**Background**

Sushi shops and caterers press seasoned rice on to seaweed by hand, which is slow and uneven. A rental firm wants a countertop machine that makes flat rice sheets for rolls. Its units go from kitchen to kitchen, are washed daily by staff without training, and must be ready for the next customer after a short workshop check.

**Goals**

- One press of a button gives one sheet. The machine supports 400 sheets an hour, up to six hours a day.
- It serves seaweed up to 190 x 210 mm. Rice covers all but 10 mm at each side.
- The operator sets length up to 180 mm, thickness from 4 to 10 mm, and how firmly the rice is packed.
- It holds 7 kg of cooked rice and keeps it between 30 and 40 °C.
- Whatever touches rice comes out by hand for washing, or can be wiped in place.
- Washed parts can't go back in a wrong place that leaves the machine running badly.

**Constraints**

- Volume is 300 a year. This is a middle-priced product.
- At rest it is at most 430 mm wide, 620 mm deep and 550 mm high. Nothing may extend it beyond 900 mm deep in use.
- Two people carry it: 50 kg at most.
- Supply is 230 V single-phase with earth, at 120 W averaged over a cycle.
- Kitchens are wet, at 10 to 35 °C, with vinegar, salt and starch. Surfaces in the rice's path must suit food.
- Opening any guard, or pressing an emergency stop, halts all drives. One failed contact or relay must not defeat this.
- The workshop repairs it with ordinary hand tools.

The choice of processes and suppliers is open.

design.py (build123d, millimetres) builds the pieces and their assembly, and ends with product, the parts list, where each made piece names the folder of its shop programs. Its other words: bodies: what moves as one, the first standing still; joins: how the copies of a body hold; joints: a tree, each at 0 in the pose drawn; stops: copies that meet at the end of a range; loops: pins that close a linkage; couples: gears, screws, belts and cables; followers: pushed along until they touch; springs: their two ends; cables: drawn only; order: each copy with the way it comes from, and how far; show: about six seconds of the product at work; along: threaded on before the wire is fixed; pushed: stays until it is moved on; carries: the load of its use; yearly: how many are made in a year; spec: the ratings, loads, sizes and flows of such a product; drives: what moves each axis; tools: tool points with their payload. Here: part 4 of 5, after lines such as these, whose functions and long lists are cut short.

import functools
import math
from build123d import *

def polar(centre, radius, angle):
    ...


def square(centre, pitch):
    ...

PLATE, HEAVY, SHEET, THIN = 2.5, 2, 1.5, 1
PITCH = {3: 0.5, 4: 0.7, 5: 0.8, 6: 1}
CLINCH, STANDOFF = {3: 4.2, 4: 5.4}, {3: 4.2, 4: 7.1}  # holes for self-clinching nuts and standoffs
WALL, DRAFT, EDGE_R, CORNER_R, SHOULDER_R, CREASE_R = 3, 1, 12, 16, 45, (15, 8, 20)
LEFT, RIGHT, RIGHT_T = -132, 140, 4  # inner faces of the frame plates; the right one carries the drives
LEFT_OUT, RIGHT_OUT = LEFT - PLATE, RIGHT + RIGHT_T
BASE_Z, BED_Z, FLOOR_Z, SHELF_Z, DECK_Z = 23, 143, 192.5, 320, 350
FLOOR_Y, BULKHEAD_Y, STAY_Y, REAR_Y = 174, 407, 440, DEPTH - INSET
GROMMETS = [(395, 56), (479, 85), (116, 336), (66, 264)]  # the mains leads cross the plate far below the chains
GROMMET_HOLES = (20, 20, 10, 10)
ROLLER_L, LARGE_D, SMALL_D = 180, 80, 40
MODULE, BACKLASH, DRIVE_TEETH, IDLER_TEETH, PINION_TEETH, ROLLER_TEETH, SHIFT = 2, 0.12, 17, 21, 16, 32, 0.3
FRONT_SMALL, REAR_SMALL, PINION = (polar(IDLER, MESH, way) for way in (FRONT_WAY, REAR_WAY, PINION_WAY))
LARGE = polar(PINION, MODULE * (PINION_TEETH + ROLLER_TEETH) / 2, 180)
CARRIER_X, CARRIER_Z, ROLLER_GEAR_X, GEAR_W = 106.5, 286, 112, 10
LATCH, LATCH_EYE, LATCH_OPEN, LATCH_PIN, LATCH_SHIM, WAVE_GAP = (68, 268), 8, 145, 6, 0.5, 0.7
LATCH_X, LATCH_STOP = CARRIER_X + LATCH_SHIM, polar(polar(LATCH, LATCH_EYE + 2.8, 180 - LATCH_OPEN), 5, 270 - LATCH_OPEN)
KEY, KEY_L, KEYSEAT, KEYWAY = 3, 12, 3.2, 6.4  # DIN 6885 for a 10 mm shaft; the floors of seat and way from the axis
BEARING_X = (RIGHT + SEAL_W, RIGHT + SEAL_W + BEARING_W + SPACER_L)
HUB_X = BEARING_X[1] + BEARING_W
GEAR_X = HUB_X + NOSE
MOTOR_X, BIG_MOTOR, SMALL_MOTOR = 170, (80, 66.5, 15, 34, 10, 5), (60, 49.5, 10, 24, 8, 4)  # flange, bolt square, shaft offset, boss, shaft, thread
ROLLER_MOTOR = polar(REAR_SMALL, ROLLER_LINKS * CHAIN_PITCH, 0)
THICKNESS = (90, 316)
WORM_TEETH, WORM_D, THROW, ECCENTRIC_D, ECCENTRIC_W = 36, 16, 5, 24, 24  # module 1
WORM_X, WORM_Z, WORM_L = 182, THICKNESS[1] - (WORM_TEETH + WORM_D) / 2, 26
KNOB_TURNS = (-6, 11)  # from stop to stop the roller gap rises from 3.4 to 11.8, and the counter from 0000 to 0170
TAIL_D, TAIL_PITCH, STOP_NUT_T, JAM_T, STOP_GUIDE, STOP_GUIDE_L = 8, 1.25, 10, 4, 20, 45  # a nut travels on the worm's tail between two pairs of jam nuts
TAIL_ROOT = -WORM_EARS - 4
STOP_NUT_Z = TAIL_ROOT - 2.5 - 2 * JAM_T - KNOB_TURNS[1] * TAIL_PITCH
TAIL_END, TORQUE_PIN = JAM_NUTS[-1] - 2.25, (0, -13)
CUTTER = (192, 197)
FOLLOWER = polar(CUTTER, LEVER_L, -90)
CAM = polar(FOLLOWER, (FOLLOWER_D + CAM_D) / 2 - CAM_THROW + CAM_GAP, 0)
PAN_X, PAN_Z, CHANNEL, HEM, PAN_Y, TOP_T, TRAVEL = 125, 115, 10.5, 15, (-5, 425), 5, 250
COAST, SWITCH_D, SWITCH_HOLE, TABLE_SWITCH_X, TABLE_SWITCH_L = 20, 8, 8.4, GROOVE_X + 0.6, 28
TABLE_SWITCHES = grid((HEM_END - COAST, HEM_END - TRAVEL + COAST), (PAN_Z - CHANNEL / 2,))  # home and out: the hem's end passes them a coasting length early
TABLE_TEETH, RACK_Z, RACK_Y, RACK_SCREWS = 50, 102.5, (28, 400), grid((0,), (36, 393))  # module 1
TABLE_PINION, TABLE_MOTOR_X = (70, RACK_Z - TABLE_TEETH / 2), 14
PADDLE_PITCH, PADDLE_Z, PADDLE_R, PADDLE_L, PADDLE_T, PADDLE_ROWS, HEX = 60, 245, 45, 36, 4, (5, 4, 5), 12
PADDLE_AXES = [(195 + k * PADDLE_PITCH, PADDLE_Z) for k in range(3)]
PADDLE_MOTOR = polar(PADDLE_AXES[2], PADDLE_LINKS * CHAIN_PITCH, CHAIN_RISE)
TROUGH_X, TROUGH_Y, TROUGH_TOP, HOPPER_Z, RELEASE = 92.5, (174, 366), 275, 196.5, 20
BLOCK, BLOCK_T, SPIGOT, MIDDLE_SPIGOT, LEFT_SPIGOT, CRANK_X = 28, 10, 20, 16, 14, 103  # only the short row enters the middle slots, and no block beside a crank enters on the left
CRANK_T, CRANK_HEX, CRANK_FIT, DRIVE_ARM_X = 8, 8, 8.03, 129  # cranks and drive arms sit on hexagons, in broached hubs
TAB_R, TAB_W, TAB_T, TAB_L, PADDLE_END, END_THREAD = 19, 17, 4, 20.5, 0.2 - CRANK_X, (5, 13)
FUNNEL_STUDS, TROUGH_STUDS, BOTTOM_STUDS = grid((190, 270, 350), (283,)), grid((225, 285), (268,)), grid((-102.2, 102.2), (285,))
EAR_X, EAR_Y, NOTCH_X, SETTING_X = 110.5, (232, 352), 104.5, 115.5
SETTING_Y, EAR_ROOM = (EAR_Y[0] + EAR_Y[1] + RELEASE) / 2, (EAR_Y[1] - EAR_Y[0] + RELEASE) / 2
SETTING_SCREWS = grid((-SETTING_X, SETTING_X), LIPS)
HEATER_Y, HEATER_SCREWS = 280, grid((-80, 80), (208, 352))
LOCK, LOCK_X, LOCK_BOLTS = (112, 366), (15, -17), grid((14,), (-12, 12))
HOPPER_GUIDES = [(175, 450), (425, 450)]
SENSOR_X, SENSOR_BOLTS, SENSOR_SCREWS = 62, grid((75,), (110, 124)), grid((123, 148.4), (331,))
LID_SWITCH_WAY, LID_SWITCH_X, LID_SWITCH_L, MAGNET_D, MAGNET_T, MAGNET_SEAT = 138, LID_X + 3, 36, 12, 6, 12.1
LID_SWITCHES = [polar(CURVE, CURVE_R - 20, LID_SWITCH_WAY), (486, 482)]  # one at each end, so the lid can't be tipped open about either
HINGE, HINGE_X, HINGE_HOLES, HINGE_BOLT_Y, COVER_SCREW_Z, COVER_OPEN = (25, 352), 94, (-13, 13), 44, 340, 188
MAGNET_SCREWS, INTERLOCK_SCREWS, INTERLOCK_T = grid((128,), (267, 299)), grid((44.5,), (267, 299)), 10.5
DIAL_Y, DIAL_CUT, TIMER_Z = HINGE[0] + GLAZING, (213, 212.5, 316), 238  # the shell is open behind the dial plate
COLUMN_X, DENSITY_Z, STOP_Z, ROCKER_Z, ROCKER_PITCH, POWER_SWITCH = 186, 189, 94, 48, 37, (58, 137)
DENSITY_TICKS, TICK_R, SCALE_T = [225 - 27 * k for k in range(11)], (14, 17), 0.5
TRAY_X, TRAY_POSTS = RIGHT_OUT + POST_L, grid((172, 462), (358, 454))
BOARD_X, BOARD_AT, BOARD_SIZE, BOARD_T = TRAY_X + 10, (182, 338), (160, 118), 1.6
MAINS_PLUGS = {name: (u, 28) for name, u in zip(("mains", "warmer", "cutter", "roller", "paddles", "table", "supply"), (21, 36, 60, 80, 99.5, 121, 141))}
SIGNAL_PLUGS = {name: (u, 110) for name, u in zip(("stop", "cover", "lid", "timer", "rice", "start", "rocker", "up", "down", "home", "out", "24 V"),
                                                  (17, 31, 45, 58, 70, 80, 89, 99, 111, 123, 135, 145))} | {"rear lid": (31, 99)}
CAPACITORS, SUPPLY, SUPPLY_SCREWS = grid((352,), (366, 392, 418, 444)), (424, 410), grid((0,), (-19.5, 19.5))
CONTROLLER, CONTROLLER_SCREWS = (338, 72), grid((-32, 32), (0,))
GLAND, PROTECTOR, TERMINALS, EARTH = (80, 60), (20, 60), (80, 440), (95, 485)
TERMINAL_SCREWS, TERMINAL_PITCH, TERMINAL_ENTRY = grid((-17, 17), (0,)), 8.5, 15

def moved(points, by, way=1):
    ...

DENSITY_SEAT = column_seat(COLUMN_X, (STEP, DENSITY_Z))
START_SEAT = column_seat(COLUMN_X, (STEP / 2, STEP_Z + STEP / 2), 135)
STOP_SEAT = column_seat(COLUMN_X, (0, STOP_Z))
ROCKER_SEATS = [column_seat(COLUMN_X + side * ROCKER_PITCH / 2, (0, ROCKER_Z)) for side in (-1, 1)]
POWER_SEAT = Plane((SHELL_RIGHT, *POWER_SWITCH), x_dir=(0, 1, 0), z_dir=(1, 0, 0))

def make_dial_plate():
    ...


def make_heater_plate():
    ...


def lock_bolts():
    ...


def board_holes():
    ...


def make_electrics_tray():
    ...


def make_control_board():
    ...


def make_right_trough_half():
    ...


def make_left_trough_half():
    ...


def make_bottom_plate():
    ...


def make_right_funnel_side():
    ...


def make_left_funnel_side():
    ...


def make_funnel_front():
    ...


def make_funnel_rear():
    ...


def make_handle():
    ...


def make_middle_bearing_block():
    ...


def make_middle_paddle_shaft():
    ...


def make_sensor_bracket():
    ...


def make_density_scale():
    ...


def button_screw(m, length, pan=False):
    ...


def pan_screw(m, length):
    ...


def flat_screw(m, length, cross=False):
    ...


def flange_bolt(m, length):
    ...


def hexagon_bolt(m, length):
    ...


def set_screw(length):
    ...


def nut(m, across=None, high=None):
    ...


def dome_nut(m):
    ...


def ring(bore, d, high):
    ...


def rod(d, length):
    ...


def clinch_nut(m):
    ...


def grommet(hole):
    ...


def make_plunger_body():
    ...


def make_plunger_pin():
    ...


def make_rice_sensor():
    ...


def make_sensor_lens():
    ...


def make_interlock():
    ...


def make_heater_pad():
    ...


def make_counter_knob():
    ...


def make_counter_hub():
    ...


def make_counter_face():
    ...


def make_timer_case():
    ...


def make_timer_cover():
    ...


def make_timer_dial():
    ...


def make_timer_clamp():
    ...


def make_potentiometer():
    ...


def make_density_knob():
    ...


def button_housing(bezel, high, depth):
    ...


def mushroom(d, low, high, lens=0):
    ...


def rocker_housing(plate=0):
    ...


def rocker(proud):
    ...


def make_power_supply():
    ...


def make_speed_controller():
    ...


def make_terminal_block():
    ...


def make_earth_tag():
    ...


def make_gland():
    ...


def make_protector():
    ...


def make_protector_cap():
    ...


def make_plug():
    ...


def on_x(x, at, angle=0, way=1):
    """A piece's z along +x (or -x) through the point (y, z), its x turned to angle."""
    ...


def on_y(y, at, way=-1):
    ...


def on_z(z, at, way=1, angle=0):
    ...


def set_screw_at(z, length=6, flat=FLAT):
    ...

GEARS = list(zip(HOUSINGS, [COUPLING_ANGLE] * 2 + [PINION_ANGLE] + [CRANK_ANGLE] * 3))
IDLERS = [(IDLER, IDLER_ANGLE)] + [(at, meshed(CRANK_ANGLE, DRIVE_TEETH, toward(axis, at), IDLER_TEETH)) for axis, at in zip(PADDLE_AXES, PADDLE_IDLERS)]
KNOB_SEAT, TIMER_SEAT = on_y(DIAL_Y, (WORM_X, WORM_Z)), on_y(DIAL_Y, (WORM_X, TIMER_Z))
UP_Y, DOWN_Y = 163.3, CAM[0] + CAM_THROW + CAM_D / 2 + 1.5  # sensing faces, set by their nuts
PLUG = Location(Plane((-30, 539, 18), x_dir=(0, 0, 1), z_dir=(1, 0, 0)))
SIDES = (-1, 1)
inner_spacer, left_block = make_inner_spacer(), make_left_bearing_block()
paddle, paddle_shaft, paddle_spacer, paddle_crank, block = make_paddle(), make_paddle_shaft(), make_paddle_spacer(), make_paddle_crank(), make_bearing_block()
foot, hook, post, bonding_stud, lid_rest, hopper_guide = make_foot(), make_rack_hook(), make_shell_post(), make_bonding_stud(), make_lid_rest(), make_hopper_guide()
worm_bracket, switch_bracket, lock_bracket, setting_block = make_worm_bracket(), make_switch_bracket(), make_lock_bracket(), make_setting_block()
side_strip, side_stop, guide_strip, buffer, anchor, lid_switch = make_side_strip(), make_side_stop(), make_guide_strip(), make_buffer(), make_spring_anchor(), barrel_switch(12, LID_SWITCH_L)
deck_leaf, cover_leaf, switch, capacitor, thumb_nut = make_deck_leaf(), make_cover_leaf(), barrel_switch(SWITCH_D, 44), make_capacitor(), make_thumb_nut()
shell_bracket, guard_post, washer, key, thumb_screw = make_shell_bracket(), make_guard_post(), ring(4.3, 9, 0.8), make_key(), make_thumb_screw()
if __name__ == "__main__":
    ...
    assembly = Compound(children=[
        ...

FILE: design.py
        *[on_x(DRIVE_ARM_X - 1, p, way=-1) * hexagon_bolt(5, 12) for p in PADDLE_AXES],  # Shaft bolt
        Location() * make_left_trough_half(),  # Left trough half-1
        Location() * make_right_trough_half(),  # Right trough half-1
        Location() * make_bottom_plate(),  # Bottom plate-1
        *[on_z(HOPPER_Z + SHEET, p) * rod(4, 8) for p in BOTTOM_STUDS],  # Bottom stud
        *[on_z(HOPPER_Z + 2 * SHEET, p) * thumb_nut for p in BOTTOM_STUDS],  # Bottom thumb nut
        *[on_x(side * TROUGH_X, p, way=side) * rod(4, 8) for side in SIDES for p in TROUGH_STUDS],  # Trough stud
        *[on_x(side * (TROUGH_X + SHEET), p, way=side) * thumb_nut for side in SIDES for p in TROUGH_STUDS],  # Trough thumb nut
        Location() * make_left_funnel_side(),  # Left funnel side-1
        Location() * make_right_funnel_side(),  # Right funnel side-1
        Location() * make_funnel_front(),  # Funnel front-1
        Location() * make_funnel_rear(),  # Funnel rear-1
        Location() * make_handle(),  # Handle-1
        *[Location((x, 0, 0)) * side_strip for x in (-TROUGH_X - SHEET, TROUGH_X)],  # Side strip
        *[on_x(side * TROUGH_X, p, way=side) * rod(4, 6) for side in SIDES for p in FUNNEL_STUDS],  # Funnel stud
        *[on_x(side * (TROUGH_X + SHEET), p, way=side) * dome_nut(4) for side in SIDES for p in FUNNEL_STUDS],  # Funnel nut
        *[on_x(0, p, 90) * paddle_shaft for p in PADDLE_AXES[::2]],  # Paddle shaft
        on_x(0, PADDLE_AXES[1], 90) * make_middle_paddle_shaft(),  # Middle paddle shaft-1
        *[on_x((k - (count - 1) / 2) * PADDLE_L, p, 90) * paddle for p, count in zip(PADDLE_AXES, PADDLE_ROWS) for k in range(count)],  # Paddle
        *[on_x(side * 2 * PADDLE_L, PADDLE_AXES[1], way=side) * paddle_spacer for side in SIDES],  # Paddle spacer
        *[on_x(side * ROLLER_L / 2, p, way=side) * ring(10.2, 18, 0.8) for p in PADDLE_AXES for side in SIDES],  # Paddle washer
        *[on_x(TROUGH_X, p) * block for p in PADDLE_AXES[::2]],  # Bearing block
        on_x(TROUGH_X, PADDLE_AXES[1]) * make_middle_bearing_block(),  # Middle bearing block-1
        *[on_x(-TROUGH_X, p, way=-1) * left_block for p in PADDLE_AXES],  # Left bearing block
        *[on_x(PADDLE_END, p, way=-1) * thumb_screw for p in PADDLE_AXES],  # Paddle thumb screw
        *[on_x(CRANK_X, p) * paddle_crank for p in PADDLE_AXES],  # Paddle crank
        *[on_x(CRANK_X + CRANK_T, p) * ring(5.3, 15, 1) for p in PADDLE_AXES],  # Crank washer
        *[on_x(CRANK_X + CRANK_T + 1, p) * hexagon_bolt(5, 12) for p in PADDLE_AXES],  # Crank bolt
        *[on_z(FLOOR_Z, (side * SETTING_X, SETTING_Y), angle=90 - 90 * side) * setting_block for side in SIDES],  # Setting block
        *[on_z(FLOOR_Z - SHEET, p, -1) * button_screw(4, 12) for p in SETTING_SCREWS],  # Setting screw
        *[on_x(LEFT, p) * hopper_guide for p in HOPPER_GUIDES],  # Hopper guide
        *[on_x(LEFT + 12, p) * flat_screw(4, 16) for p in HOPPER_GUIDES],  # Hopper guide screw
        Location() * make_heater_plate(),  # Heater plate-1
        on_z(FLOOR_Z - SHEET, (0, HEATER_Y)) * make_heater_pad(),  # Heater pad-1
        *[on_z(FLOOR_Z - SHEET, p, -1) * clinch_nut(4) for p in HEATER_SCREWS],  # Heater nut
        *[on_z(HOPPER_Z, p) * flat_screw(4, 8) for p in HEATER_SCREWS],  # Heater screw
        *[on_z(DECK_Z, (x, LOCK[0]), angle=angle) * lock_bracket for x, angle in zip(LOCK_X, (0, 180))],  # Lock bracket
        *[on_z(DECK_Z + HEAVY, p) * flange_bolt(4, 6) for p in lock_bolts()],  # Lock bolt
        on_x(LOCK_X[0] + HEAVY, LOCK) * make_plunger_body(),  # Lock body-1
        on_x(LOCK_X[0] + HEAVY, LOCK) * make_plunger_pin(),  # Lock pin-1
        on_x(LOCK_X[0], LOCK, way=-1) * nut(12, 18, 6),  # Lock nut-1
        Location() * make_sensor_bracket(),  # Sensor bracket-1
        Location() * make_rice_sensor(),  # Rice sensor-1
        Location() * make_sensor_lens(),  # Sensor lens-1
        *[on_x(SENSOR_X + HEAVY, p) * clinch_nut(3) for p in SENSOR_SCREWS],  # Sensor nut
        *[on_x(SENSOR_X - 11, p, way=-1) * pan_screw(3, 16) for p in SENSOR_SCREWS],  # Sensor screw
        Location() * make_dial_plate(),  # Dial plate-1
        Location() * make_interlock(),  # Interlock switch-1
        *[on_x(RIGHT - SHEET - INTERLOCK_T, p, way=-1) * button_screw(4, 16) for p in INTERLOCK_SCREWS],  # Interlock screw
        KNOB_SEAT * make_counter_knob(),  # Counter knob-1
        KNOB_SEAT * make_counter_face(),  # Counter face-1
        KNOB_SEAT * make_counter_hub(),  # Counter hub-1
        KNOB_SEAT * set_screw_at(12, 4) * set_screw(4),  # Knob set screw-1
        TIMER_SEAT * make_timer_case(),  # Timer-1
        TIMER_SEAT * make_timer_cover(),  # Timer cover-1
        TIMER_SEAT * make_timer_dial(),  # Timer dial-1
        TIMER_SEAT * make_timer_clamp(),  # Timer clamp-1
        DENSITY_SEAT.location * make_density_scale(),  # Density scale-1
        DENSITY_SEAT.location * make_potentiometer(),  # Potentiometer-1
        DENSITY_SEAT.offset(-7.9).location * rod(6, 20.9),  # Potentiometer shaft-1
        DENSITY_SEAT.offset(SCALE_T).location * nut(7, 10, 2),  # Potentiometer nut-1
        DENSITY_SEAT.location * make_density_knob(),  # Density knob-1
        DENSITY_SEAT.offset(15).location * rod(16, 0.6),  # Knob cap-1
        START_SEAT.location * button_housing(30, 13, 26),  # Start switch-1
        START_SEAT.location * mushroom(40, 17, 26, lens=22),  # Start button-1
        STOP_SEAT.location * button_housing(26, 3, 30),  # Stop switch-1
        STOP_SEAT.location * mushroom(31, 6.5, 15),  # Stop button-1
        *[seat.offset(-WALL - 4).location * ring(22, 28, 4) for seat in (START_SEAT, STOP_SEAT)],  # Button nut
        ROCKER_SEATS[0].location * rocker_housing(),  # Cutter switch-1
        ROCKER_SEATS[0].location * rocker(6),  # Cutter rocker-1
        ROCKER_SEATS[1].location * rocker_housing(),  # Warmer switch-1
        ROCKER_SEATS[1].location * rocker(6),  # Warmer rocker-1
        POWER_SEAT.location * rocker_housing(56),  # Power switch-1
        POWER_SEAT.location * rocker(10),  # Power rocker-1
        *[on_x(RIGHT, p) * ring(4, STANDOFF[4], TRAY_X - RIGHT) for p in TRAY_POSTS],  # Tray post
        Location() * make_electrics_tray(),  # Electrics tray-1
        *[on_x(TRAY_X + SHEET, p) * button_screw(4, 6) for p in TRAY_POSTS],  # Tray screw
        *[on_x(TRAY_X, p) * ring(3, STANDOFF[3], BOARD_X - TRAY_X) for p in board_holes()],  # Board post
        on_x(BOARD_X, BOARD_AT) * make_control_board(),  # Control board-1
        *[on_x(BOARD_X + BOARD_T, p) * pan_screw(3, 6) for p in board_holes()],  # Board screw
        *[on_x(TRAY_X + SHEET, p) * capacitor for p in CAPACITORS],  # Run capacitor
        *[on_x(TRAY_X, p, way=-1) * clinch_nut(3) for p in CAPACITORS],  # Capacitor nut
        *[on_x(TRAY_X + SHEET + 2, p) * pan_screw(3, 6) for p in CAPACITORS],  # Capacitor screw
        on_x(TRAY_X + SHEET, SUPPLY) * make_power_supply(),  # Power supply-1
        *[on_x(TRAY_X, p, way=-1) * pan_screw(3, 5) for p in moved(SUPPLY_SCREWS, SUPPLY)],  # Supply screw
        on_x(RIGHT_OUT, CONTROLLER) * make_speed_controller(),  # Speed controller-1
        *[on_x(RIGHT_OUT + 3, p) * button_screw(4, 8) for p in moved(CONTROLLER_SCREWS, CONTROLLER)],  # Controller screw
        *[on_x(RIGHT, p) * grommet(GROMMET_HOLES[0]) for p in GROMMETS[:2]],  # Large grommet
        *[on_x(RIGHT, p) * grommet(GROMMET_HOLES[2]) for p in GROMMETS[2:]],  # Small grommet
        on_z(BASE_Z + HEAVY, TERMINALS) * make_terminal_block(),  # Terminal block-1
        *[on_z(BASE_Z, p, -1) * clinch_nut(3) for p in moved(TERMINAL_SCREWS, TERMINALS)],  # Terminal nut
        *[on_z(BASE_Z + HEAVY + 5, p) * pan_screw(3, 10) for p in moved(TERMINAL_SCREWS, TERMINALS)],  # Terminal screw
        on_z(BASE_Z + HEAVY, EARTH, angle=180) * make_earth_tag(),  # Earth tag-1
        on_z(BASE_Z + HEAVY + 0.8, EARTH) * ring(4.3, 8, 0.5),  # Earth washer-1
        on_z(BASE_Z + HEAVY + 1.3, EARTH) * button_screw(4, 6),  # Earth screw-1
        on_y(REAR_Y, GLAND, 1) * make_gland(),  # Gland-1
        on_y(REAR_Y - SHEET, GLAND) * nut(16, 22, 5),  # Gland nut-1
        on_y(REAR_Y, PROTECTOR, 1) * make_protector(),  # Protector-1
        on_y(REAR_Y, PROTECTOR, 1) * make_protector_cap(),  # Protector cap-1
        PLUG * make_plug(),  # Plug-1
    ])


# ---------------------------------------------------------------- the product
STAINLESS, ACETAL, ALUMINIUM = "stainless steel 304", "acetal (POM)", "aluminium 6061-T6"
WHITE, DARK, SMOKED = "#f4f5f6 plastic", "#3a3b3e paint", "#2a1a22 clear"


def made(material, finish, *names):
    return {name: {"folder": name.lower().replace(" ", "_"), "material": material, "finish": finish} for name in names}


def standard(code, *names):
    return {name: {"bought": code, "finish": "stainless steel"} for name in names}


def unit(name, material, finish, grams, *threads):
    return {"bought": name, "material": material, "finish": finish, "grams": grams, **({"threads": list(threads)} if threads else {})}


def thread(male, d, z0, z1, at=(0, 0), pitch=None):
    return {"male": male, "d": d, "pitch": pitch or PITCH[d], "from": [*at, z0], "to": [*at, z1]}


def cross_thread(z, r0, r1):
    return {"male": False, "d": 4, "pitch": PITCH[4], "from": [r1, 0, z], "to": [r0, 0, z]}


def flange_bolts(m, length, *names):
    return {name: unit(f"hexagon flange bolt M{m}x{length}, A2", "stainless steel", "stainless steel", m * 0.6, thread(True, m, 0, -length)) for name in names}


def gearmotor(name, label, motor, grams):
    holes = [thread(False, motor[5], 0, -14, p) for p in square((motor[2], 0), motor[1])]
    shaft = round(0.27 * motor[4] ** 2)
    return {name: unit(label, "aluminium", "#8d9196 paint", grams - shaft, *holes), name + " shaft": unit(label, "steel", "steel", shaft)}


def two_part(label, fixed, moving, finish, *threads):
    return {fixed: unit(label, "PA6", "black plastic", 16, *threads), moving: unit(label, "PC", finish, 5)}


def some(name, *numbers):
    return [f"{name}-{k}" for k in numbers]


def every(name, count, first=1):
    return some(name, *range(first, first + count))


def one(*names):
    return [name + "-1" for name in names]


PIECES = {
    **made(STAINLESS, "stainless steel", "Base", "Left plate", "Right plate", "Roller bed", "Bay floor", "Deck", "Rear stay", "Rear panel", "Rack hook", "Motor bracket",
           "Table motor bracket", "Switch bracket", "Electrics tray", "Worm bracket", "Hanger", "Carrier", "Left latch", "Right latch", "Left arm", "Right arm", "Table pan",
           "Table strip", "Side strip", "Handle", "Paddle crank", "Drive arm", "Lock bracket", "Sensor bracket"),
    **made(STAINLESS, DARK, "Cutter bar", "Blade holder", "Centre stop", "Side stop", "Guide strip", "Left trough half", "Right trough half", "Bottom plate",
           "Left funnel side", "Right funnel side", "Funnel front", "Funnel rear"),  # PTFE coat
    **made(STAINLESS, "#f1f3f5 paint", "Lower panel", "Dial plate"),
    **made(STAINLESS, "stainless steel", "Cross tube", "Crank pin", "Coupling shaft", "Pinion shaft", "Crank shaft", "Paddle input shaft", "Cutter shaft", "Thickness shaft", "Idler stud", "Pinion",
           "Large stub", "Gear stub", "Small stub", "Tongue stub", "Carrier pivot", "Cutter pivot", "Eccentric", "Worm", "Stop guide", "Paddle shaft", "Table pinion"),
    **made("steel C45", "blackened steel", "Drive gear", "Idler gear", "Cam"),
    **made("phosphor bronze", "bronze", "Worm wheel"),
    **made(ALUMINIUM, "aluminium", "Bearing housing", "Bearing spacer", "Cutter lever", "Heater plate"),
    **made(ACETAL, WHITE, "Roller gear", "Roller bush", "Left roller bush", "Saddle", "Left saddle", "Lift block", "Stop nut", "Stand plate", "Left guide", "Right guide", "Rack", "Setting block", "Bearing block",
           "Paddle", "Paddle spacer", "Hopper guide"),
    **made(ACETAL, "black plastic", "Lid rest"),
    **made("HDPE", WHITE, "Large roller", "Small roller", "Side plate", "Table top"),  # UHMW polyethylene
    **made("PTFE", "#3a3b3e plastic", "Blade"),
    **made("ABS", WHITE, "Right shell", "Left shell", "Shell post", "Density scale"),
    **made("acrylic", SMOKED, "Lid", "Front cover", "Magnet holder"),
    **made("stainless spring steel 301", "stainless steel", "Cutter spring"),
    **made("FR4", "green plastic", "Control board"),
    **made(STAINLESS, "stainless steel", "Shell bracket", "Spring anchor"), **made(ALUMINIUM, "aluminium", "Chain guard", "Inner spacer"),
    **made(STAINLESS, "stainless steel", "Drip cover", "Middle paddle shaft"), **made(ACETAL, WHITE, "Middle bearing block", "Left bearing block"), **made(ACETAL, "black plastic", "Finger guard"),
    **made("acrylic", SMOKED, "Rear magnet holder"),
    # Set screws, and screws in metal that turns or shakes, go in with food-grade threadlocker. Clinch parts are the hardened kind, for stainless sheet.
    **standard("CLINCH M4", "Left frame nut", "Right frame nut", "Deck nut", "Bracket nut", "Block nut", "Stand nut", "Guide nut", "Buffer nut", "Base nut", "Heater nut", "Shell bracket nut"),
    **standard("CLINCH M3", "Left panel nut", "Right panel nut", "Hook nut", "Strip nut", "Table nut", "Sensor nut", "Capacitor nut", "Terminal nut", "Drip cover nut"),
    **standard("STANDOFF M4x10", "Panel post"), **standard("STANDOFF M4x12", "Tray post"), **standard("STANDOFF M3x10", "Board post"),
    **standard("ISO7380 M3x5", "Hook screw"), **standard("ISO7380 M3x6", "Left panel screw"), **standard("ISO7380 M3x8", "Right panel screw", "Rack screw", "Drip cover screw"),
    **standard("ISO7380 M4x6", "Tray screw", "Lower panel screw", "Earth screw"),
    **standard("ISO7380 M4x8", "Left frame screw", "Right frame screw", "Worm bracket screw", "Switch bracket screw", "Table bracket screw", "Controller screw", "Flange screw",
               "Pivot screw", "Cover screw", "Anchor screw", "Shell bracket screw", "Shell screw", "Guard screw", "Stop guide screw"),
    **standard("ISO7380 M4x10", "Cutter motor screw", "Table motor screw", "Guard post screw"),
    **standard("ISO7380 M4x12", "Lid rest screw", "Post screw", "Saddle screw", "Setting screw"),
    **standard("ISO7380 M4x16", "Magnet screw", "Interlock screw"),
    **standard("ISO7380 M6x12", "Stud screw"), **standard("ISO4017 M5x12", "Shaft bolt", "Crank bolt"),
    **standard("ISO2338 3x8", "Flange dowel"),

    **standard("ISO4762 M3x4", "Latch stop"), **standard("ISO4762 M3x8", "Housing screw"),
    **{name: unit(f"cross-recessed countersunk screw ISO 7046 M{m}x{length}, A2", "stainless steel", "stainless steel", round(m * m * length / 140, 1), thread(True, m, -0.62 * m, -length))
       for name, m, length in (("Strip screw", 3, 6), ("Stand screw", 4, 10), ("Blade screw", 4, 16))},
    **standard("ISO10642 M4x8", "Heater screw"), **standard("ISO10642 M4x10", "Left guide screw", "Crank pin screw"), **standard("ISO10642 M4x16", "Hopper guide screw", "Finger guard screw"), **standard("ISO10642 M4x20", "Right guide screw"),
    **standard("ISO7045 M3x5", "Supply screw"), **standard("ISO7045 M3x6", "Board screw", "Capacitor screw"), **standard("ISO7045 M3x10", "Table screw", "Terminal screw"),
    **standard("ISO7045 M3x16", "Sensor screw"),
    **standard("ISO4026 M4x4", "Knob set screw"), **standard("ISO4026 M4x5", "Gear set screw", "Sprocket set screw", "Pinion set screw"),
    **standard("ISO4026 M4x6", "Wheel set screw", "Table set screw"), **standard("ISO4026 M4x8", "Eccentric set screw", "Cam set screw"),
    **standard("ISO4032 M4", "Arm nut"), **standard("ISO4032 M6", "Foot nut"), **standard("ISO4032 M8", "Follower nut"), **standard("ISO10511 M4", "Blade nut", "Latch nut"),
    **standard("ISO4035 M8", "Jam nut"), **standard("ISO4035 M8x1", "Switch nut", "Table switch nut"), **standard("ISO4035 M12x1.5", "Lock nut"),
    **standard("DIN1587 M4", "Funnel nut", "Shell nut", "Cover nut"), **standard("DIN466 M4", "Bottom thumb nut", "Trough thumb nut"),
    **standard("ISO7089 M4", "Cover washer", "Worm bracket washer"), **standard("DIN137 M6", "Latch wave washer"), **standard("DIN6799 8", "Idler clip"),
    **standard("BEARING 6900", "Inner ring", "Outer ring"),
    "Follower stud": unit("cam follower KR19, stud M8", "steel", "steel", 16, thread(True, 8, -10, -20, pitch=1.25)),
    "Follower roller": unit("cam follower KR19, stud M8", "steel", "steel", 16),
    **flange_bolts(4, 6, "Hinge bolt", "Lock bolt"), **flange_bolts(4, 8, "Bracket bolt", "Deck bolt"), **flange_bolts(4, 10, "Block bolt"), **flange_bolts(5, 8, "Bar bolt"),
    **flange_bolts(5, 12, "Motor screw"),
    **{name: unit("flanged plastic bush 10 x 12 x 3.5", "PA6", "#d8d2b8 plastic", 0.3) for name in ("Carrier bush", "Hanger bush", "Worm bush", "Arm bush")},
    **{name: unit("weld stud M4x8, A2", "stainless steel", "stainless steel", 0.8, thread(True, 4, 0.5, 8)) for name in ("Bottom stud", "Trough stud")},
    "Bonding stud": unit("bonding stud M4x7, head 20", "stainless steel", "stainless steel", 5, thread(True, 4, 0, 7)),
    "Funnel stud": unit("weld stud M4x6, A2", "stainless steel", "stainless steel", 0.6, thread(True, 4, 0.5, 6)),
    "Ball stud": unit("bonding ball stud 5.4, head 20", "stainless steel", "stainless steel", 4),
    "Shell catch": {**unit("EPDM socket grommet for a 5.4 ball stud, 9 mm hole, 2.5 mm panel", "rubber", "black rubber", 0.5), "flexible": True},
    "Latch screw": unit("low-head shoulder screw M4, shoulder 6 x 3.2", "stainless steel", "stainless steel", 2.8, thread(True, 4, 0, -8)),
    "Arm screw": unit("low-head shoulder screw M4, shoulder 5 x 4", "stainless steel", "stainless steel", 1.8, thread(True, 4, 0, -5)),
    "Latch shim": unit("acetal shim washer 6.1 x 14 x 0.5", "POM", WHITE, 0.1),
    "Paddle thumb screw": unit("knurled thumb screw DIN 653 M5 x 10, A2", "stainless steel", "stainless steel", 11, thread(True, 5, 0, -10)),
    "Blade sleeve": unit("spacer sleeve 4.3 x 6 x 4, A2", "stainless steel", "stainless steel", 0.4),
    "Blade washer": unit("large washer ISO 7093 M4, 12 x 1, A2", "stainless steel", "stainless steel", 0.8),
    **{name: unit("large washer ISO 7093 M5, 15 x 1, A2", "stainless steel", "stainless steel", 1.2) for name in ("Shaft washer", "Crank washer")},
    "Stud washer": unit("large washer ISO 7093 M6, 18 x 1.6, A2", "stainless steel", "stainless steel", 2.8),
    "Idler bush": unit("sintered bronze bush 10 x 14 x 10", "sintered bronze SINT-A50, oil-soaked", "bronze", 5),
    **{name: unit("parallel key DIN 6885 A 3 x 3 x 12, steel C45", "steel", "steel", 0.8) for name in ("Gear key", "Sprocket key")},
    "Pinion key": unit("parallel key DIN 6885 A 3 x 3 x 12, A4", "stainless steel", "stainless steel", 0.8),
    **{name: unit("grooved pin ISO 8740 4 x 24, A2", "stainless steel", "stainless steel", 2.4) for name in ("Cross pin", "Lever pin")},
    "Guard post": unit("hexagon standoff M4 x 60, female-female", "brass", "nickel", 19, thread(False, 4, 0, 10), thread(False, 4, 60, 50)),
    "Wall seal": unit("self-adhesive EPDM foam strip 4 x 5, closed cell", "foam", "black rubber", 3),
    "Bay seal": unit("food-grade silicone sealant, laid as a bead", "silicone", "#c9ccd0 rubber", 32),
    "Foot": unit("rubber foot 32 x 23 with M6 stud", "rubber", "black rubber", 25, thread(True, 6, 0, 10)),
    "Buffer": unit("rubber buffer 13 x 15 with M4 stud", "rubber", "black rubber", 4, thread(True, 4, 0, -6)),
    "Large grommet": {**unit("push-in rubber grommet for a 20 mm hole, 20 x 15, 4 mm panel", "rubber", "black rubber", 2), "flexible": True},
    "Small grommet": {**unit("push-in rubber grommet for a 10 mm hole, 10 x 7.5, 4 mm panel", "rubber", "black rubber", 0.5), "flexible": True},
    "Paddle washer": unit("PTFE thrust washer 10.2 x 18 x 0.8", "PTFE", WHITE, 0.3),
    "Shaft seal": unit("rotary shaft seal 12 x 22 x 7, type A, NBR", "rubber", "black rubber", 4.1),
    **{name: unit("stainless butt hinge 40 mm", "stainless steel", "stainless steel", 10) for name in ("Deck leaf", "Cover leaf")},
    "Lock body": unit("index plunger M12x1.5, pin 6, travel 6", "stainless steel", "stainless steel", 14, thread(True, 12, 0, -12.5, pitch=1.5)),
    "Lock pin": unit("index plunger M12x1.5, pin 6, travel 6", "stainless steel", "stainless steel", 30),
    "Sprocket": unit("sprocket 04C, 16 teeth, bore 10 with keyway", "steel", "blackened steel", 38, cross_thread(9, KEYWAY, 11)),
    "Roller chain": unit("roller chain 04C-1, 108 pitches", "steel", "grey steel", 96),
    "Paddle chain": unit("roller chain 04C-1, 56 pitches", "steel", "grey steel", 50),
    **gearmotor("Roller motor", "reversible AC gear motor 230 V 25 W, 80 mm, 30:1, friction brake, thermal protector", BIG_MOTOR, 2150),
    **gearmotor("Paddle motor", "speed-control AC gear motor 230 V 25 W, 80 mm, 36:1, tachometer, thermal protector", BIG_MOTOR, 2250),
    **gearmotor("Cutter motor", "reversible AC gear motor 230 V 6 W, 60 mm, 30:1, friction brake, impedance protected", SMALL_MOTOR, 1050),
    **gearmotor("Table motor", "reversible AC gear motor 230 V 6 W, 60 mm, 36:1, friction brake, impedance protected", SMALL_MOTOR, 1050),
    "Position switch": unit("inductive proximity sensor M8x1, 3 mm on all metals, 24 V PNP, IP67", "stainless steel", "nickel", 14, thread(True, 8, 0, -40, pitch=1)),
    "Table switch": unit("short inductive proximity sensor M8x1, 3 mm on all metals, 24 V PNP, IP67", "stainless steel", "nickel", 10, thread(True, 8, 0, 4 - TABLE_SWITCH_L, pitch=1)),
    "Rice sensor": unit("photoelectric distance sensor 24 V PNP, IP67", "stainless steel", "stainless steel", 40),
    "Sensor lens": unit("photoelectric distance sensor 24 V PNP, IP67", "acrylic", "#a01420 clear", 0.2),
    "Lid switch": unit("coded magnetic safety switch M12x1, 2 NO, 8 mm, 24 V, IP67", "stainless steel", "stainless steel", 22, thread(True, 12, 0, 4 - LID_SWITCH_L, pitch=1)),
    "Lid switch nut": unit("sensor nut M12x1, 17 across flats", "stainless steel", "stainless steel", 4, thread(False, 12, 0, 4, pitch=1)),
    "Lid magnet": unit("sealed coded magnet 12 x 6 for safety switch", "PA6", "#2c2c2e plastic", 4),
    "Interlock switch": unit("magnetic safety switch, 2 NO, 24 V, IP67", "PA6", "#2c2c2e plastic", 12),
    "Interlock magnet": unit("coded magnet for safety switch", "PA6", "#2c2c2e plastic", 12),
    "Heater pad": unit("silicone heating pad 230 V 40 W with thermostat and thermal fuse", "silicone", "#c8552c rubber", 45),
    "Counter knob": unit("digital counter knob 40 mm, bore 10, with torque pin", "PA6", "#d8323c plastic", 9),
    "Counter hub": unit("digital counter knob 40 mm, bore 10, with torque pin", "brass", "nickel", 24, cross_thread(12, 5, 9)),
    "Counter face": unit("digital counter knob 40 mm, bore 10, with torque pin", "PA6", "black plastic", 18),
    "Timer": unit("analogue timer 48 x 48, 24 V, 0 to 3 s", "PC", "#dcdcd2 plastic", 95),
    "Timer cover": unit("analogue timer 48 x 48, 24 V, 0 to 3 s", "PC", "clear", 8),
    "Timer dial": unit("analogue timer 48 x 48, 24 V, 0 to 3 s", "PC", "#3b3d42 plastic", 4),
    "Timer clamp": unit("flush-mounting clip for 48 x 48 timers", "POM", "black plastic", 5),
    **two_part("potentiometer 24 mm, 20k linear, M7, knurled shaft 6", "Potentiometer", "Potentiometer shaft", "steel", thread(True, 7, -WALL, 4.5, pitch=0.75)),
    "Potentiometer nut": unit("panel nut M7x0.75", "brass", "nickel", 0.8, thread(False, 7, 0, 2, pitch=0.75)),
    "Density knob": unit("control knob 26 x 14 for shaft 6, with aluminium cap", "ABS", "black plastic", 7),
    "Knob cap": unit("control knob 26 x 14 for shaft 6, with aluminium cap", "aluminium", "aluminium", 0.4),
    **two_part("mushroom push button 22 mm, 40 mm head, 1 NO, 24 V", "Start switch", "Start button", "#08a862 plastic", thread(True, 22, 0, -12, pitch=1)),
    **two_part("emergency stop button 22 mm, 30 mm head, twist release, 2 NC, 24 V", "Stop switch", "Stop button", "#ee2232 plastic", thread(True, 22, 0, -12, pitch=1)),
    "Button nut": unit("panel nut M22x1", "PA6", "black plastic", 1.2, thread(False, 22, 0, 4, pitch=1)),
    **two_part("rocker switch 33 x 26, cut-out 30.2 x 22.2, 24 V", "Cutter switch", "Cutter rocker", WHITE),
    **two_part("lit rocker switch 33 x 26, cut-out 30.2 x 22.2, 16 A 230 V", "Warmer switch", "Warmer rocker", "#a8101a plastic"),
    **two_part("lit rocker switch with plate 56 x 28, cut-out 30.2 x 22.2, 2-pole, 16 A 230 V", "Power switch", "Power rocker", "#f08a14 plastic"),
    "Power supply": unit("enclosed power supply 230 V to 24 V 15 W", "aluminium", "aluminium", 130, *[thread(False, 3, 0, 4.5, p) for p in SUPPLY_SCREWS]),
    "Run capacitor": unit("motor run capacitor 450 V, 1.5 uF (25 W) or 0.8 uF (6 W)", "PP", "black plastic", 22),
    "Speed controller": unit("AC motor speed controller 230 V 25 W with tachometer input", "PC", "#55585c plastic", 130),
    "Terminal block": unit("mains terminal block, 3 poles, 10 A 250 V, with surge arrester", "PA6", "#e6e2d4 plastic", 22),
    "Earth tag": unit("ring terminal M4", "copper", "tin", 0.6),
    "Earth washer": unit("toothed lock washer DIN 6798 A 4.3", "stainless steel", "stainless steel", 0.1),
    "Gland": unit("cable gland M16x1.5 for 7 mm cord", "PA6", "black plastic", 6, thread(True, 16, 0, -8, pitch=1.5)),
    "Gland nut": unit("gland lock nut M16x1.5", "PA6", "black plastic", 1.5, thread(False, 16, 0, 5, pitch=1.5)),
    "Protector": unit("resettable circuit breaker 2 A 250 V, M12 bush", "bakelite", "black plastic", 22, thread(True, 12, -SHEET, 6, pitch=1)),
    "Protector cap": unit("rubber sealing cap with M12x1 nut", "rubber", "black rubber", 3, thread(False, 12, 0, 6, pitch=1)),
    "Plug": unit("mains plug CEE 7/7, 16 A 250 V", "PVC", "black plastic", 45),
}
PIECES["Worm"]["threads"] = [thread(True, TAIL_D, TAIL_ROOT - 2, TAIL_END, pitch=TAIL_PITCH)]
PIECES["Stop nut"]["threads"] = [thread(False, TAIL_D, 0, STOP_NUT_T, pitch=TAIL_PITCH)]

ROW_NAMES = ("front", "middle", "rear")
CRANK_SHAFTS = some("Crank shaft", 1, 2) + one("Paddle input shaft")
SHAFTS = every("Coupling shaft", 2) + one("Pinion shaft") + CRANK_SHAFTS + one("Cutter shaft", "Thickness shaft")
ROW_PADDLES = [every("Paddle", count, 1 + sum(PADDLE_ROWS[:k])) for k, count in enumerate(PADDLE_ROWS)]
ROW_SHAFTS = ["Paddle shaft-1", "Middle paddle shaft-1", "Paddle shaft-2"]
ROW_BLOCKS = [(f"Left bearing block-{k}", right) for k, right in enumerate(("Bearing block-1", "Middle bearing block-1", "Bearing block-2"), 1)]
FUNNEL = one("Left funnel side", "Right funnel side", "Funnel front", "Funnel rear", "Handle")
TROUGH = one("Left trough half", "Right trough half")
CONTROLS = {"timer dial": "Timer dial", "start": "Start button", "stop": "Stop button", "cutter rocker": "Cutter rocker", "warmer rocker": "Warmer rocker", "power rocker": "Power rocker"}


def spindle(k):
    """The shaft in housing k with its inner rings, their spacer and, if it has one, its gear."""
    return [SHAFTS[k - 1], *every("Inner ring", 2, 2 * k - 1), f"Inner spacer-{k}", *([f"Drive gear-{k}", f"Gear key-{k}", f"Gear set screw-{k}"] if k <= len(GEARS) else [])]


def sprocket_on(k):
    return [f"Sprocket-{k}", f"Sprocket key-{k}", f"Sprocket set screw-{k}"]


BODIES = {
    "frame": [],
    "carrier": one("Carrier", "Lift block", "Left roller bush", "Roller bush") + every("Carrier bush", 2) + every("Block bolt", 4) + every("Block nut", 4)
    + [copy for name in ("shim", "wave washer", "screw", "nut", "stop") for copy in every(f"Latch {name}", 2)],
    "left latch": one("Left latch"), "right latch": one("Right latch"),
    "large roller": one("Large roller", "Large stub", "Gear stub", "Roller gear", "Cross pin"),
    "front coupling": spindle(1), "rear coupling": spindle(2) + sprocket_on(1),
    "front small roller": ["Small roller-1", "Small stub-1", "Tongue stub-1"], "rear small roller": ["Small roller-2", "Small stub-2", "Tongue stub-2"],
    "pinion": spindle(3) + one("Pinion", "Pinion key", "Pinion set screw"),
    **{f"idler {k}": [f"Idler gear-{k}", f"Idler bush-{k}"] for k in (1, 2, 3)},
    "roller motor": one("Roller motor shaft") + sprocket_on(2),
    "paddle motor": one("Paddle motor shaft") + sprocket_on(4),
    **{f"{row} crank": spindle(k + 3) + [f"{name}-{k}" for name in ("Drive arm", "Crank pin", "Crank pin screw", "Shaft washer", "Shaft bolt")] + sprocket_on(3) * (k == 3) for k, row in enumerate(ROW_NAMES, 1)},
    **{f"{row} paddles": ROW_PADDLES[k - 1] + [ROW_SHAFTS[k - 1]] + [f"{name}-{k}" for name in ("Paddle thumb screw", "Paddle crank", "Crank washer", "Crank bolt")] + every("Paddle washer", 2, 2 * k - 1)
       + every("Paddle spacer", 2) * (k == 2) for k, row in enumerate(ROW_NAMES, 1)},
    "hopper": FUNNEL + TROUGH + one("Bottom plate") + every("Bottom stud", 2) + every("Bottom thumb nut", 2) + every("Trough stud", 4) + every("Trough thumb nut", 4)
    + every("Side strip", 2) + every("Funnel stud", 6) + every("Funnel nut", 6) + every("Bearing block", 2) + one("Middle bearing block") + every("Left bearing block", 3),
    "lock": one("Lock pin"),
    "eccentric": spindle(8) + one("Eccentric", "Eccentric set screw", "Worm wheel", "Wheel set screw"),
    "thickness knob": one("Worm", "Counter knob", "Counter hub", "Knob set screw") + every("Jam nut", 4),
    "stop nut": one("Stop nut"),
    "cutter": spindle(7) + one("Cutter bar", "Blade holder", "Blade", "Left arm", "Right arm", "Cross tube", "Flange dowel", "Arm bush", "Spring anchor", "Anchor screw", "Cutter lever", "Lever pin", "Follower stud", "Follower nut")
    + every("Bar bolt", 2) + [copy for name in ("screw", "sleeve", "washer", "nut") for copy in every(f"Blade {name}", 2)] + every("Arm screw", 4) + every("Arm nut", 4) + every("Flange screw", 3),
    "follower": one("Follower roller"),
    "cam": one("Cam", "Cam set screw", "Cutter motor shaft"),
    "table": one("Table pan", "Table top", "Table strip", "Centre stop", "Rack") + every("Strip screw", 3) + every("Side stop", 2) + every("Guide strip", 2) + every("Table screw", 8)
    + every("Rack screw", 2) + every("Strip nut", 3) + every("Table nut", 8),
    "table pinion": one("Table pinion", "Table set screw", "Table motor shaft"),
    "front cover": one("Front cover", "Interlock magnet") + every("Cover leaf", 2) + every("Cover screw", 4) + every("Magnet screw", 2) + every("Cover washer", 6) + every("Cover nut", 6),
    "density knob": one("Potentiometer shaft", "Density knob", "Knob cap"),
    **{body: one(name) for body, name in CONTROLS.items()},
}


def hinge(name, x, at, way=1, on="frame", **more):
    return {"name": name, "type": "hinge", "on": on, "moves": name, "at": [x, *at], "axis": [way, 0, 0], **more}


def slide(name, at, axis, span, on="frame", **more):
    return {"name": name, "type": "slide", "on": on, "moves": name, "at": list(at), "axis": list(axis), "range": list(span), **more}


def control(name, kind, at, axis, span, fixed, moving):
    return {"name": name, "type": kind, "on": "frame", "moves": name, "at": list(at), "axis": list(axis), "range": list(span), "holds_by": one(fixed, moving)}


JOINTS = [
    hinge("carrier", -CARRIER_X, PINION, -1, range=[-3.2, 7.1]),
    hinge("large roller", 0, LARGE, -1, "carrier"),
    hinge("pinion", BEARING_X[0], PINION), hinge("front coupling", BEARING_X[0], FRONT_SMALL), hinge("rear coupling", BEARING_X[0], REAR_SMALL),
    hinge("front small roller", 0, FRONT_SMALL), hinge("rear small roller", 0, REAR_SMALL),
    *[hinge(f"idler {k}", GEAR_X, at) for k, (at, _) in enumerate(IDLERS, 1)],
    hinge("roller motor", MOTOR_X, ROLLER_MOTOR), hinge("paddle motor", MOTOR_X, PADDLE_MOTOR, -1),
    *[hinge(f"{row} crank", BEARING_X[0], at, -1) for row, at in zip(ROW_NAMES, PADDLE_AXES)],
    slide("lock", (LOCK_X[0], *LOCK), (1, 0, 0), (0, 6), holds_by=one("Lock body", "Lock pin")),
    slide("hopper", (0, SETTING_Y, HOPPER_Z), (0, 1, 0), (0, RELEASE), after={"lock": 6}, lifts_off=True, holds_by=one("Lock pin", "Handle")),
    *[hinge(f"{row} paddles", 0, at, -1, "hopper") for row, at in zip(ROW_NAMES, PADDLE_AXES)],
    *[hinge(f"{name.lower()} latch", side * LATCH_X, LATCH, -1, "carrier", range=[0, LATCH_OPEN], after={"front cover": 100}, holds_by=[f"Latch wave washer-{k}", f"{name} latch-1"])
      for k, (name, side) in enumerate(zip(("Left", "Right"), SIDES), 1)],
    {"name": "thickness knob", "type": "hinge", "on": "frame", "moves": "thickness knob", "at": [WORM_X, THICKNESS[0], WORM_Z], "axis": [0, 1, 0],
     "range": [360 * turns for turns in KNOB_TURNS], "holds_by": one("Worm", "Worm wheel")},
    slide("stop nut", (WORM_X, THICKNESS[0] - STOP_NUT_Z, WORM_Z), (0, -1, 0), [TAIL_PITCH * turns for turns in KNOB_TURNS]),
    hinge("eccentric", BEARING_X[0], THICKNESS),
    hinge("cam", RIGHT, CAM), hinge("cutter", BEARING_X[0], CUTTER, -1, range=[0, 9.1]), hinge("follower", HUB_X, FOLLOWER, on="cutter"),
    slide("table", (0, 200, PAN_Z), (0, -1, 0), (0, TRAVEL), comes_out=True),  # a switch ends the stroke each way; 70 further on the rack runs out of mesh, and the table draws out
    hinge("table pinion", 0, TABLE_PINION),
    hinge("front cover", 0, HINGE, -1, range=[0, COVER_OPEN], holds_by="hand"),
    control("timer dial", "hinge", TIMER_SEAT.position, (0, 1, 0), (-135, 135), "Timer", "Timer dial"),
    control("density knob", "hinge", DENSITY_SEAT.origin, -DENSITY_SEAT.z_dir, (-135, 135), "Potentiometer", "Potentiometer shaft"),
    control("start", "slide", START_SEAT.origin, -START_SEAT.z_dir, (0, 3.5), "Start switch", "Start button"),
    control("stop", "slide", STOP_SEAT.origin, -STOP_SEAT.z_dir, (0, 3.5), "Stop switch", "Stop button"),
    *[control(f"{name.lower()} rocker", "hinge", seat.offset(-1).origin, -seat.x_dir, (0, 14), f"{name} switch", f"{name} rocker")
      for name, seat in zip(("Cutter", "Warmer", "Power"), (*ROCKER_SEATS, POWER_SEAT))],
]


def couple(follows, drive, ratio, *between):
    return {"follows": follows, "drive": drive, "ratio": ratio, "between": list(between)}


UP, DOWN = IDLER_TEETH / DRIVE_TEETH, DRIVE_TEETH / IDLER_TEETH
# The motors drive; each stands here as the follower of the axis that it turns, and so do the gears between them
COUPLES = [
    couple("large roller", "pinion", PINION_TEETH / ROLLER_TEETH, "Roller gear-1", "Pinion-1"),  # it also rolls on the pinion when the carrier swings
    couple("idler 1", "pinion", -DOWN, "Idler gear-1", "Drive gear-3"),
    couple("front coupling", "idler 1", -UP, "Drive gear-1", "Idler gear-1"),
    couple("rear coupling", "idler 1", -UP, "Drive gear-2", "Idler gear-1"),
    {"follows": "roller motor", "drive": "rear coupling", "between": ["Sprocket-2", "Sprocket-1"], "belt": "Roller chain-1"},
    {"follows": "paddle motor", "drive": "rear crank", "between": ["Sprocket-4", "Sprocket-3"], "belt": "Paddle chain-1"},
    couple("idler 3", "rear crank", DOWN, "Idler gear-3", "Drive gear-6"), couple("middle crank", "idler 3", UP, "Drive gear-5", "Idler gear-3"),
    couple("idler 2", "middle crank", DOWN, "Idler gear-2", "Drive gear-5"), couple("front crank", "idler 2", UP, "Drive gear-4", "Idler gear-2"),
    *[couple(f"{name} small roller", f"{name} coupling", 1, f"Tongue stub-{k}", f"Coupling shaft-{k}") for k, name in enumerate(("front", "rear"), 1)],
    couple("eccentric", "thickness knob", 1 / WORM_TEETH, "Worm wheel-1", "Worm-1"),
    couple("stop nut", "thickness knob", TAIL_PITCH / 360, "Stop nut-1", "Worm-1"),
    couple("table pinion", "table", 360 / (math.pi * TABLE_TEETH), "Table pinion-1", "Rack-1"),
]

FLANGED = ["Base-1"] * 3 + ["Roller bed-1"] * 2 + ["Deck-1"] * 2 + ["Rear stay-1"] * 2
PANELS = ["Bay floor-1"] * 4 + ["Rear panel-1"] * 4
CLINCHED = {"Left frame nut": FLANGED, "Right frame nut": FLANGED, "Left panel nut": PANELS, "Right panel nut": PANELS, "Hook nut": ["Rear panel-1"] * 4, "Deck nut": ["Deck-1"] * 8,
            "Bracket nut": ["Hanger-1"] * 2 + ["Sensor bracket-1"] * 2, "Sensor nut": ["Sensor bracket-1"] * 2, "Block nut": ["Carrier-1"] * 4, "Stand nut": ["Roller bed-1"] * 3,
            "Guide nut": ["Left plate-1"] * 6, "Buffer nut": ["Rear stay-1"] * 2, "Base nut": ["Base-1"] * 3, "Terminal nut": ["Base-1"] * 2, "Panel post": ["Base-1"] * 2,
            "Heater nut": ["Bay floor-1"] * 4, "Strip nut": ["Table pan-1"] * 3, "Table nut": ["Table pan-1"] * 8, "Shell bracket nut": every("Shell bracket", 2),
            "Tray post": ["Right plate-1"] * 4, "Board post": ["Electrics tray-1"] * 8, "Capacitor nut": ["Electrics tray-1"] * 4, "Drip cover nut": ["Drip cover-1"] * 2}

JOINS = [
    *[[f"{name}-{k}", sheet, "press"] for name, sheets in CLINCHED.items() for k, sheet in enumerate(sheets, 1)],
    *[[f"{name}-{k}", f"Bearing housing-{k}", "press"] for k in range(1, 9) for name in ("Shaft seal",)],
    *[[f"Outer ring-{k}", f"Bearing housing-{(k + 1) // 2}", "press"] for k in range(1, 17)],
    *[[f"Inner ring-{k}", SHAFTS[(k - 1) // 2], "press"] for k in range(1, 17)],
    *[[a, b, "press"] for a, b in (("Carrier bush-1", "Carrier-1"), ("Carrier bush-2", "Carrier-1"), ("Hanger bush-1", "Hanger-1"), ("Arm bush-1", "Left arm-1"),
                                   ("Worm bush-1", "Worm bracket-1"), ("Worm bush-2", "Worm bracket-2"), ("Cross pin-1", "Gear stub-1"), ("Lever pin-1", "Cutter shaft-1"), ("Density knob-1", "Potentiometer shaft-1"),
                                   ("Large stub-1", "Large roller-1"), ("Gear stub-1", "Large roller-1"))],
    *[[f"Idler bush-{k}", f"Idler gear-{k}", "press"] for k in (1, 2, 3)],
    ["Flange dowel-1", "Cutter shaft-1", "press"],
    *[["Cross tube-1", arm, "weld"] for arm in one("Left arm", "Right arm")],  # TIG fillets all round, in a jig; the vent is welded shut last
    *[[f"{name}-{k}", f"Small roller-{k}", "press"] for k in (1, 2) for name in ("Small stub", "Tongue stub")],
    *[[f"{side} funnel side-1", f"Funnel {end}-1", "weld"] for side in ("Left", "Right") for end in ("front", "rear")],  # TIG, ground flush, then coated
    ["Handle-1", "Funnel front-1", "weld"],
    [*TROUGH, "weld"],
    *[[stud, "Bottom plate-1", "weld"] for stud in every("Bottom stud", 2)],
    *[[stud, TROUGH[k // 2], "weld"] for k, stud in enumerate(every("Trough stud", 4))],
    *[[stud, FUNNEL[k // 3], "weld"] for k, stud in enumerate(every("Funnel stud", 6))],
    *[[post, "Right shell-1", "glue"] for post in every("Shell post", 2)], *[[stud, "Left shell-1", "glue"] for stud in every("Bonding stud", 2) + every("Ball stud", 2)],
    *[[f"Ball stud-{k}", f"Shell catch-{k}", "snap"] for k in (1, 2)],
    *[[a, b, "glue"] for k, holder in enumerate(one("Magnet holder", "Rear magnet holder"), 1) for a, b in ((holder, "Lid-1"), (f"Lid magnet-{k}", holder))],
    ["Bay seal-1", "Bay floor-1", "glue"], ["Wall seal-1", "Right plate-1", "glue"], ["Heater pad-1", "Bay floor-1", "glue"], ["Density scale-1", "Right shell-1", "glue"], ["Timer clamp-1", "Timer-1", "clamp"],
    *[[f"{name} switch-1", "Right shell-1", "snap"] for name in ("Cutter", "Warmer", "Power")],
    *[["Lid-1", seat, "rests"] for seat in ("Lid rest-1", "Lid rest-2", "Rear panel-1")],
    *[[plate, "Roller bed-1", "rests"] for plate in every("Side plate", 2)],
]


def cable(d, *corners, finish="black rubber"):
    """Straight runs between the corners, with bends of a little over three diameters."""
    points = [Vector(c) for c in corners]
    ways = [(b - a).normalized() for a, b in zip(points, points[1:])]
    through = [(points[0], ways[0])]
    for point, a, b in zip(points[1:], ways, ways[1:]):
        back = 3.1 * d * math.tan(math.radians(a.get_angle(b)) / 2)
        through += [(point - a * back, a), (point + b * back, b)]
    return {"d": d, "finish": finish, "through": [["frame", list(p), list(way)] for p, way in through + [(points[-1], ways[-1])]]}


def from_board(plug, lane, z, shift=0):
    """Out of a plug of the board to a lane beside the chain guard, and along that up or down to z."""
    y, high = moved([{**MAINS_PLUGS, **SIGNAL_PLUGS}[plug]], BOARD_AT)[0]
    return [(BOARD_X + BOARD_T + 11 * bool(shift), y + shift, high), (lane, y + shift, high), (lane, y + shift, z)]


def through_wall(k, dy, dz, *xs):
    return [(x, GROMMETS[k][0] + dy, GROMMETS[k][1] + dz) for x in xs]


def out_of_block(pole, side):
    """From the terminal block's live (-1), neutral (0) or earth (1) pole, out of its front (-1) or rear (1)."""
    return [(TERMINALS[0] + pole * TERMINAL_PITCH, TERMINALS[1] + side * far, ENTRY_Z) for far in (5, 20)]


def back_of(seat, depth, v=0):
    """The last run into the back of a panel control."""
    return [tuple(seat.from_local_coords((0, v, -depth - far))) for far in (20, 0)]


BROWN, BLUE, GREY, YELLOW = "#6b4226 plastic", "#2456b0 plastic", "#8a8d90 plastic", "#a8c020 plastic"
ENTRY_Z, CAPACITOR_TOP, CONTROLLER_TOP, SUPPLY_TOP = BASE_Z + HEAVY + TERMINAL_ENTRY, TRAY_X + SHEET + 26, RIGHT_OUT + 48, TRAY_X + SHEET + 16

# Rails:
#   230 V, 0.5 A over a cycle and 1 A with everything running: plug, gland, terminal block (earth to its own screw on the base), 2 A protector in the live core, 2-pole power switch, board J1.
#   The single cores under the table, which comes out and has no earth, are double-insulated wire.
#   24 V, 0.6 A: power supply (fed from J7), board J19. 5 V, 20 mA: regulator on the board.
# The stop button (J8), the front cover's switch (J9) and the lid's rear (J20) and front switch (J10) lie in series in each of two channels, which hold K1 and K2. The contacts of both lie in series
#   and feed every motor relay. After any opening the controller waits for the start button, then closes each relay alone and reads through an optocoupler that the other has opened.
#   J8 is a JST PH (2 mm pitch) and the three switches' plugs are JST XH (2.5 mm), so the stop button's lead fits only its own header, and no other lead fits there.
#   The motors' plugs (J3 to J6) have three poles and the headers that are always live (J1, J2, J7) two, so no motor can be plugged in ahead of K1 and K2.
#   The hopper comes out only with the lid off. All motors but the paddles' brake by friction; the paddles store 0.3 J and stop in the rice.
#   Cutter motor 0.1 A: K3, J3.  Roller motor 0.3 A: K4, J4.  Table motor 0.1 A: K6 runs it, the change-over K7 picks the way, J6.  Each has its run capacitor on the same plug.
#   Paddle motor 0.3 A with tachometer: K5, J5, speed controller, which also takes the density potentiometer and the fourth capacitor. Every motor output has a snubber, 47 nF in series with 100 ohms.
#   Heater 0.2 A: J2, warmer switch, thermostat and thermal fuse in the pad.
#   Inputs: timer J11, rice sensor J12, start J13, cutter rocker J14, cutter up J15, cutter down J16, table home J17, table out J18, which ends any stroke that the timer sets too long.
# The looms are tied to the chain guard; ties and the plugs' bodies are left out
CABLES = [
    cable(7, (28, 539, 18), (70, 539, 18), (150, 545, 4), (150, 640, 4), (80, 640, 4), (80, 600, 4), (80, 565, 60), (80, 492, 60), *out_of_block(0, 1)[::-1]),
    cable(2.5, *out_of_block(1, 1), (122, 466, 33), (122, 485, 27), (108, 485, 26), finish=YELLOW),
    cable(2.5, *out_of_block(-1, 1), (28, 460, 60), (28, 479.5, 60), finish=BROWN),
    cable(3, (12, 479.5, 60), (12, 440, 60), (12, 404, 45), (96, 404, 45), *through_wall(0, 0, -5.5, 122, 204), (204, 395, 125), (204, 90, 125), (202, 54, 129), (218, 54, 129), finish=BROWN),
    cable(3, *out_of_block(0, -1), (100, 412, 48), *through_wall(0, 3.5, -4.2, 120, 200), (200, 398.5, 121), (200, 90, 121), (200, 62, 129), (218, 62, 129), finish=BLUE),
    cable(5, *from_board("mains", 210, 145), (210, 110, 145), (198, 58, 145), (218, 58, 145), finish=GREY),
    cable(4, *from_board("supply", 200, 340), (200, 436, 340), (200, 436, 373), (SUPPLY_TOP, 436, 373), finish=GREY),
    cable(3, *from_board("24 V", 195, 420), (195, 412, 420), (195, 412, 373), (SUPPLY_TOP, 412, 373)),
    cable(4, *from_board("warmer", 210, 28), (210, 80, 28), *back_of(ROCKER_SEATS[1], 22, -7), finish=GREY),
    cable(4, *back_of(ROCKER_SEATS[1], 22, 7)[::-1], (195, 130, 103), (195, 430, 103), *through_wall(1, -4, -2, 195, 30), (30, 475, 150), (30, 400, 180), (45, 360, 187), (45, 330, 187), finish=GREY),
    cable(5, *from_board("cutter", 210, 104), (210, 392.3, 104), *through_wall(0, -2.7, 3.5, 210, 70), (70, CAM[0] + 15 + 29.4, 59.5), finish=GREY),
    cable(5, *from_board("table", 216, 34), (216, 376, 34), *through_wall(0, 2.7, 3.5, 216, 30), (30, 140, 59.5), (85, 140, 59.5), (85, TABLE_PINION[0] + 28.4, 59.5), finish=GREY),
    cable(5, *from_board("roller", 211, 112), (211, 420, 112), *through_wall(1, 0, 3.5, 211, 80), *[(80, ROLLER_MOTOR[0] + 15, ROLLER_MOTOR[1] - far) for far in (58, 39.5)], finish=GREY),
    cable(4, *from_board("paddles", 210, 150, -2.5), (206, 324, 110), (206, 324, 85), (CONTROLLER_TOP, 324, 85), finish=GREY),
    cable(5, (CONTROLLER_TOP, 354, 85), (224, 354, 85), *through_wall(1, 3.5, -2.5, 224, 14), (14, 454, 160), (14, 454, PADDLE_MOTOR[1]), (33, 454, PADDLE_MOTOR[1]), finish=GREY),
    cable(3, (CONTROLLER_TOP, 338, 58), (231, 338, 58), (231, 338, 205), (231, 90, 205), (COLUMN_X + 12, 75, DENSITY_Z), *back_of(DENSITY_SEAT, WALL + 12)),
    *[cable(2, *from_board(plug, 186 + 4 * k, z + 14 - 2 * side, 5 * side), (190 + 4 * k, 360, z + 14 - 2 * side), (196, 378, z - 2 * side), (CAPACITOR_TOP, 378, z - 2 * side), finish=colour)
      for k, (plug, (_, z)) in enumerate(zip(("roller", "table", "cutter"), CAPACITORS[1:])) for side, colour in zip(SIDES, (BROWN, BLUE))],
    *[cable(2, (CAPACITOR_TOP, y + 14, CAPACITORS[0][1]), (220, y + 14, CAPACITORS[0][1]), (220, y, 300), (220, y, 62), (CONTROLLER_TOP, y, 62), finish=colour) for y, colour in ((352, BROWN), (356, BLUE))],
    cable(4, *from_board("timer", 224, TIMER_Z), (224, 104, TIMER_Z), (WORM_X, 104, TIMER_Z), (WORM_X, DIAL_Y + 58, TIMER_Z)),
    cable(3, *from_board("cover", 228, 264), (228, 96, 264), (156, 96, 264), *through_wall(3, 0, 0, 156, 128), (128, 50.5, 264)),
    cable(3, *from_board("lid", 190, 425), (190, 112, 425), (176, *LID_SWITCHES[0]), (LID_SWITCH_X + LID_SWITCH_L, *LID_SWITCHES[0])),
    cable(3, *from_board("rear lid", 182, 0)[:2], (182, 330, 437), (182, 350, 474), (182, *LID_SWITCHES[1]), (LID_SWITCH_X + LID_SWITCH_L, *LID_SWITCHES[1])),
    cable(3, *from_board("rice", 224, 336), *through_wall(2, 0, 0, 224, 125), (100, 104, 324), (SENSOR_X - 5.5, 104, 324), (SENSOR_X - 5.5, 115, 324)),
    cable(3, *from_board("start", 224, 107), (224, 80, 107), (COLUMN_X, 80, 107), *back_of(START_SEAT, 26)),
    cable(3, *from_board("stop", 228, STOP_Z), (228, 80, STOP_Z), *back_of(STOP_SEAT, 30)),
    cable(3, *from_board("rocker", 224, 66), (224, 90, 66), (170, 90, 66), *back_of(ROCKER_SEATS[0], 22)),
    cable(3, *from_board("up", 228, 80), (228, 104, 80), (173, 104, 80), (173, UP_Y - 44, 80)),
    cable(3, *from_board("down", 224, 110), (224, 309, 62), (158, 309, 62), (158, DOWN_Y + 44, 62)),
    cable(3, *from_board("home", 228, 128), (228, 372, 128), (186, *TABLE_SWITCHES[0]), (TABLE_SWITCH_X + TABLE_SWITCH_L, *TABLE_SWITCHES[0])),
    cable(3, *from_board("out", 220, 134), (220, 240, 134), (164, 240, 122), (164, *TABLE_SWITCHES[1]), (TABLE_SWITCH_X + TABLE_SWITCH_L, *TABLE_SWITCHES[1])),
]

# ---- Order of assembly
FROM_LEFT, FROM_RIGHT, FROM_FRONT, FROM_REAR, FROM_ABOVE, FROM_BELOW = [-1, 0, 0], [1, 0, 0], [0, -1, 0], [0, 1, 0], [0, 0, 1], [0, 0, -1]


def put(copies, way=None, travel=30, **more):
    return {"put": [copies] if isinstance(copies, str) else copies, **({"from": list(way), "travel": travel} if way else {}), **more}


def group(name, first, *steps):
    return {"group": name, "steps": [put(first), *steps]}


def radial(angle):
    return [0, *polar((0, 0), 1, angle)]


def both_sides(name, count, travel=30, inward=False):
    ways = (FROM_RIGHT, FROM_LEFT) if inward else (FROM_LEFT, FROM_RIGHT)
    return [put(every(name, count, 1 + k * count), way, travel) for k, way in enumerate(ways)]


def nuts_in(sheet, **ways):
    """Presses a sheet's clinch parts in, each kind from its own side."""
    return [put([f"{name}-{k}" for k, host in enumerate(CLINCHED[name], 1) if host == sheet + "-1"], way, 12)
            for name, way in ((key.replace("_", " ").capitalize(), way) for key, way in ways.items())]


FRAME_NUTS, PANEL_NUTS = {"left_frame_nut": FROM_RIGHT, "right_frame_nut": FROM_LEFT}, {"left_panel_nut": FROM_RIGHT, "right_panel_nut": FROM_LEFT}
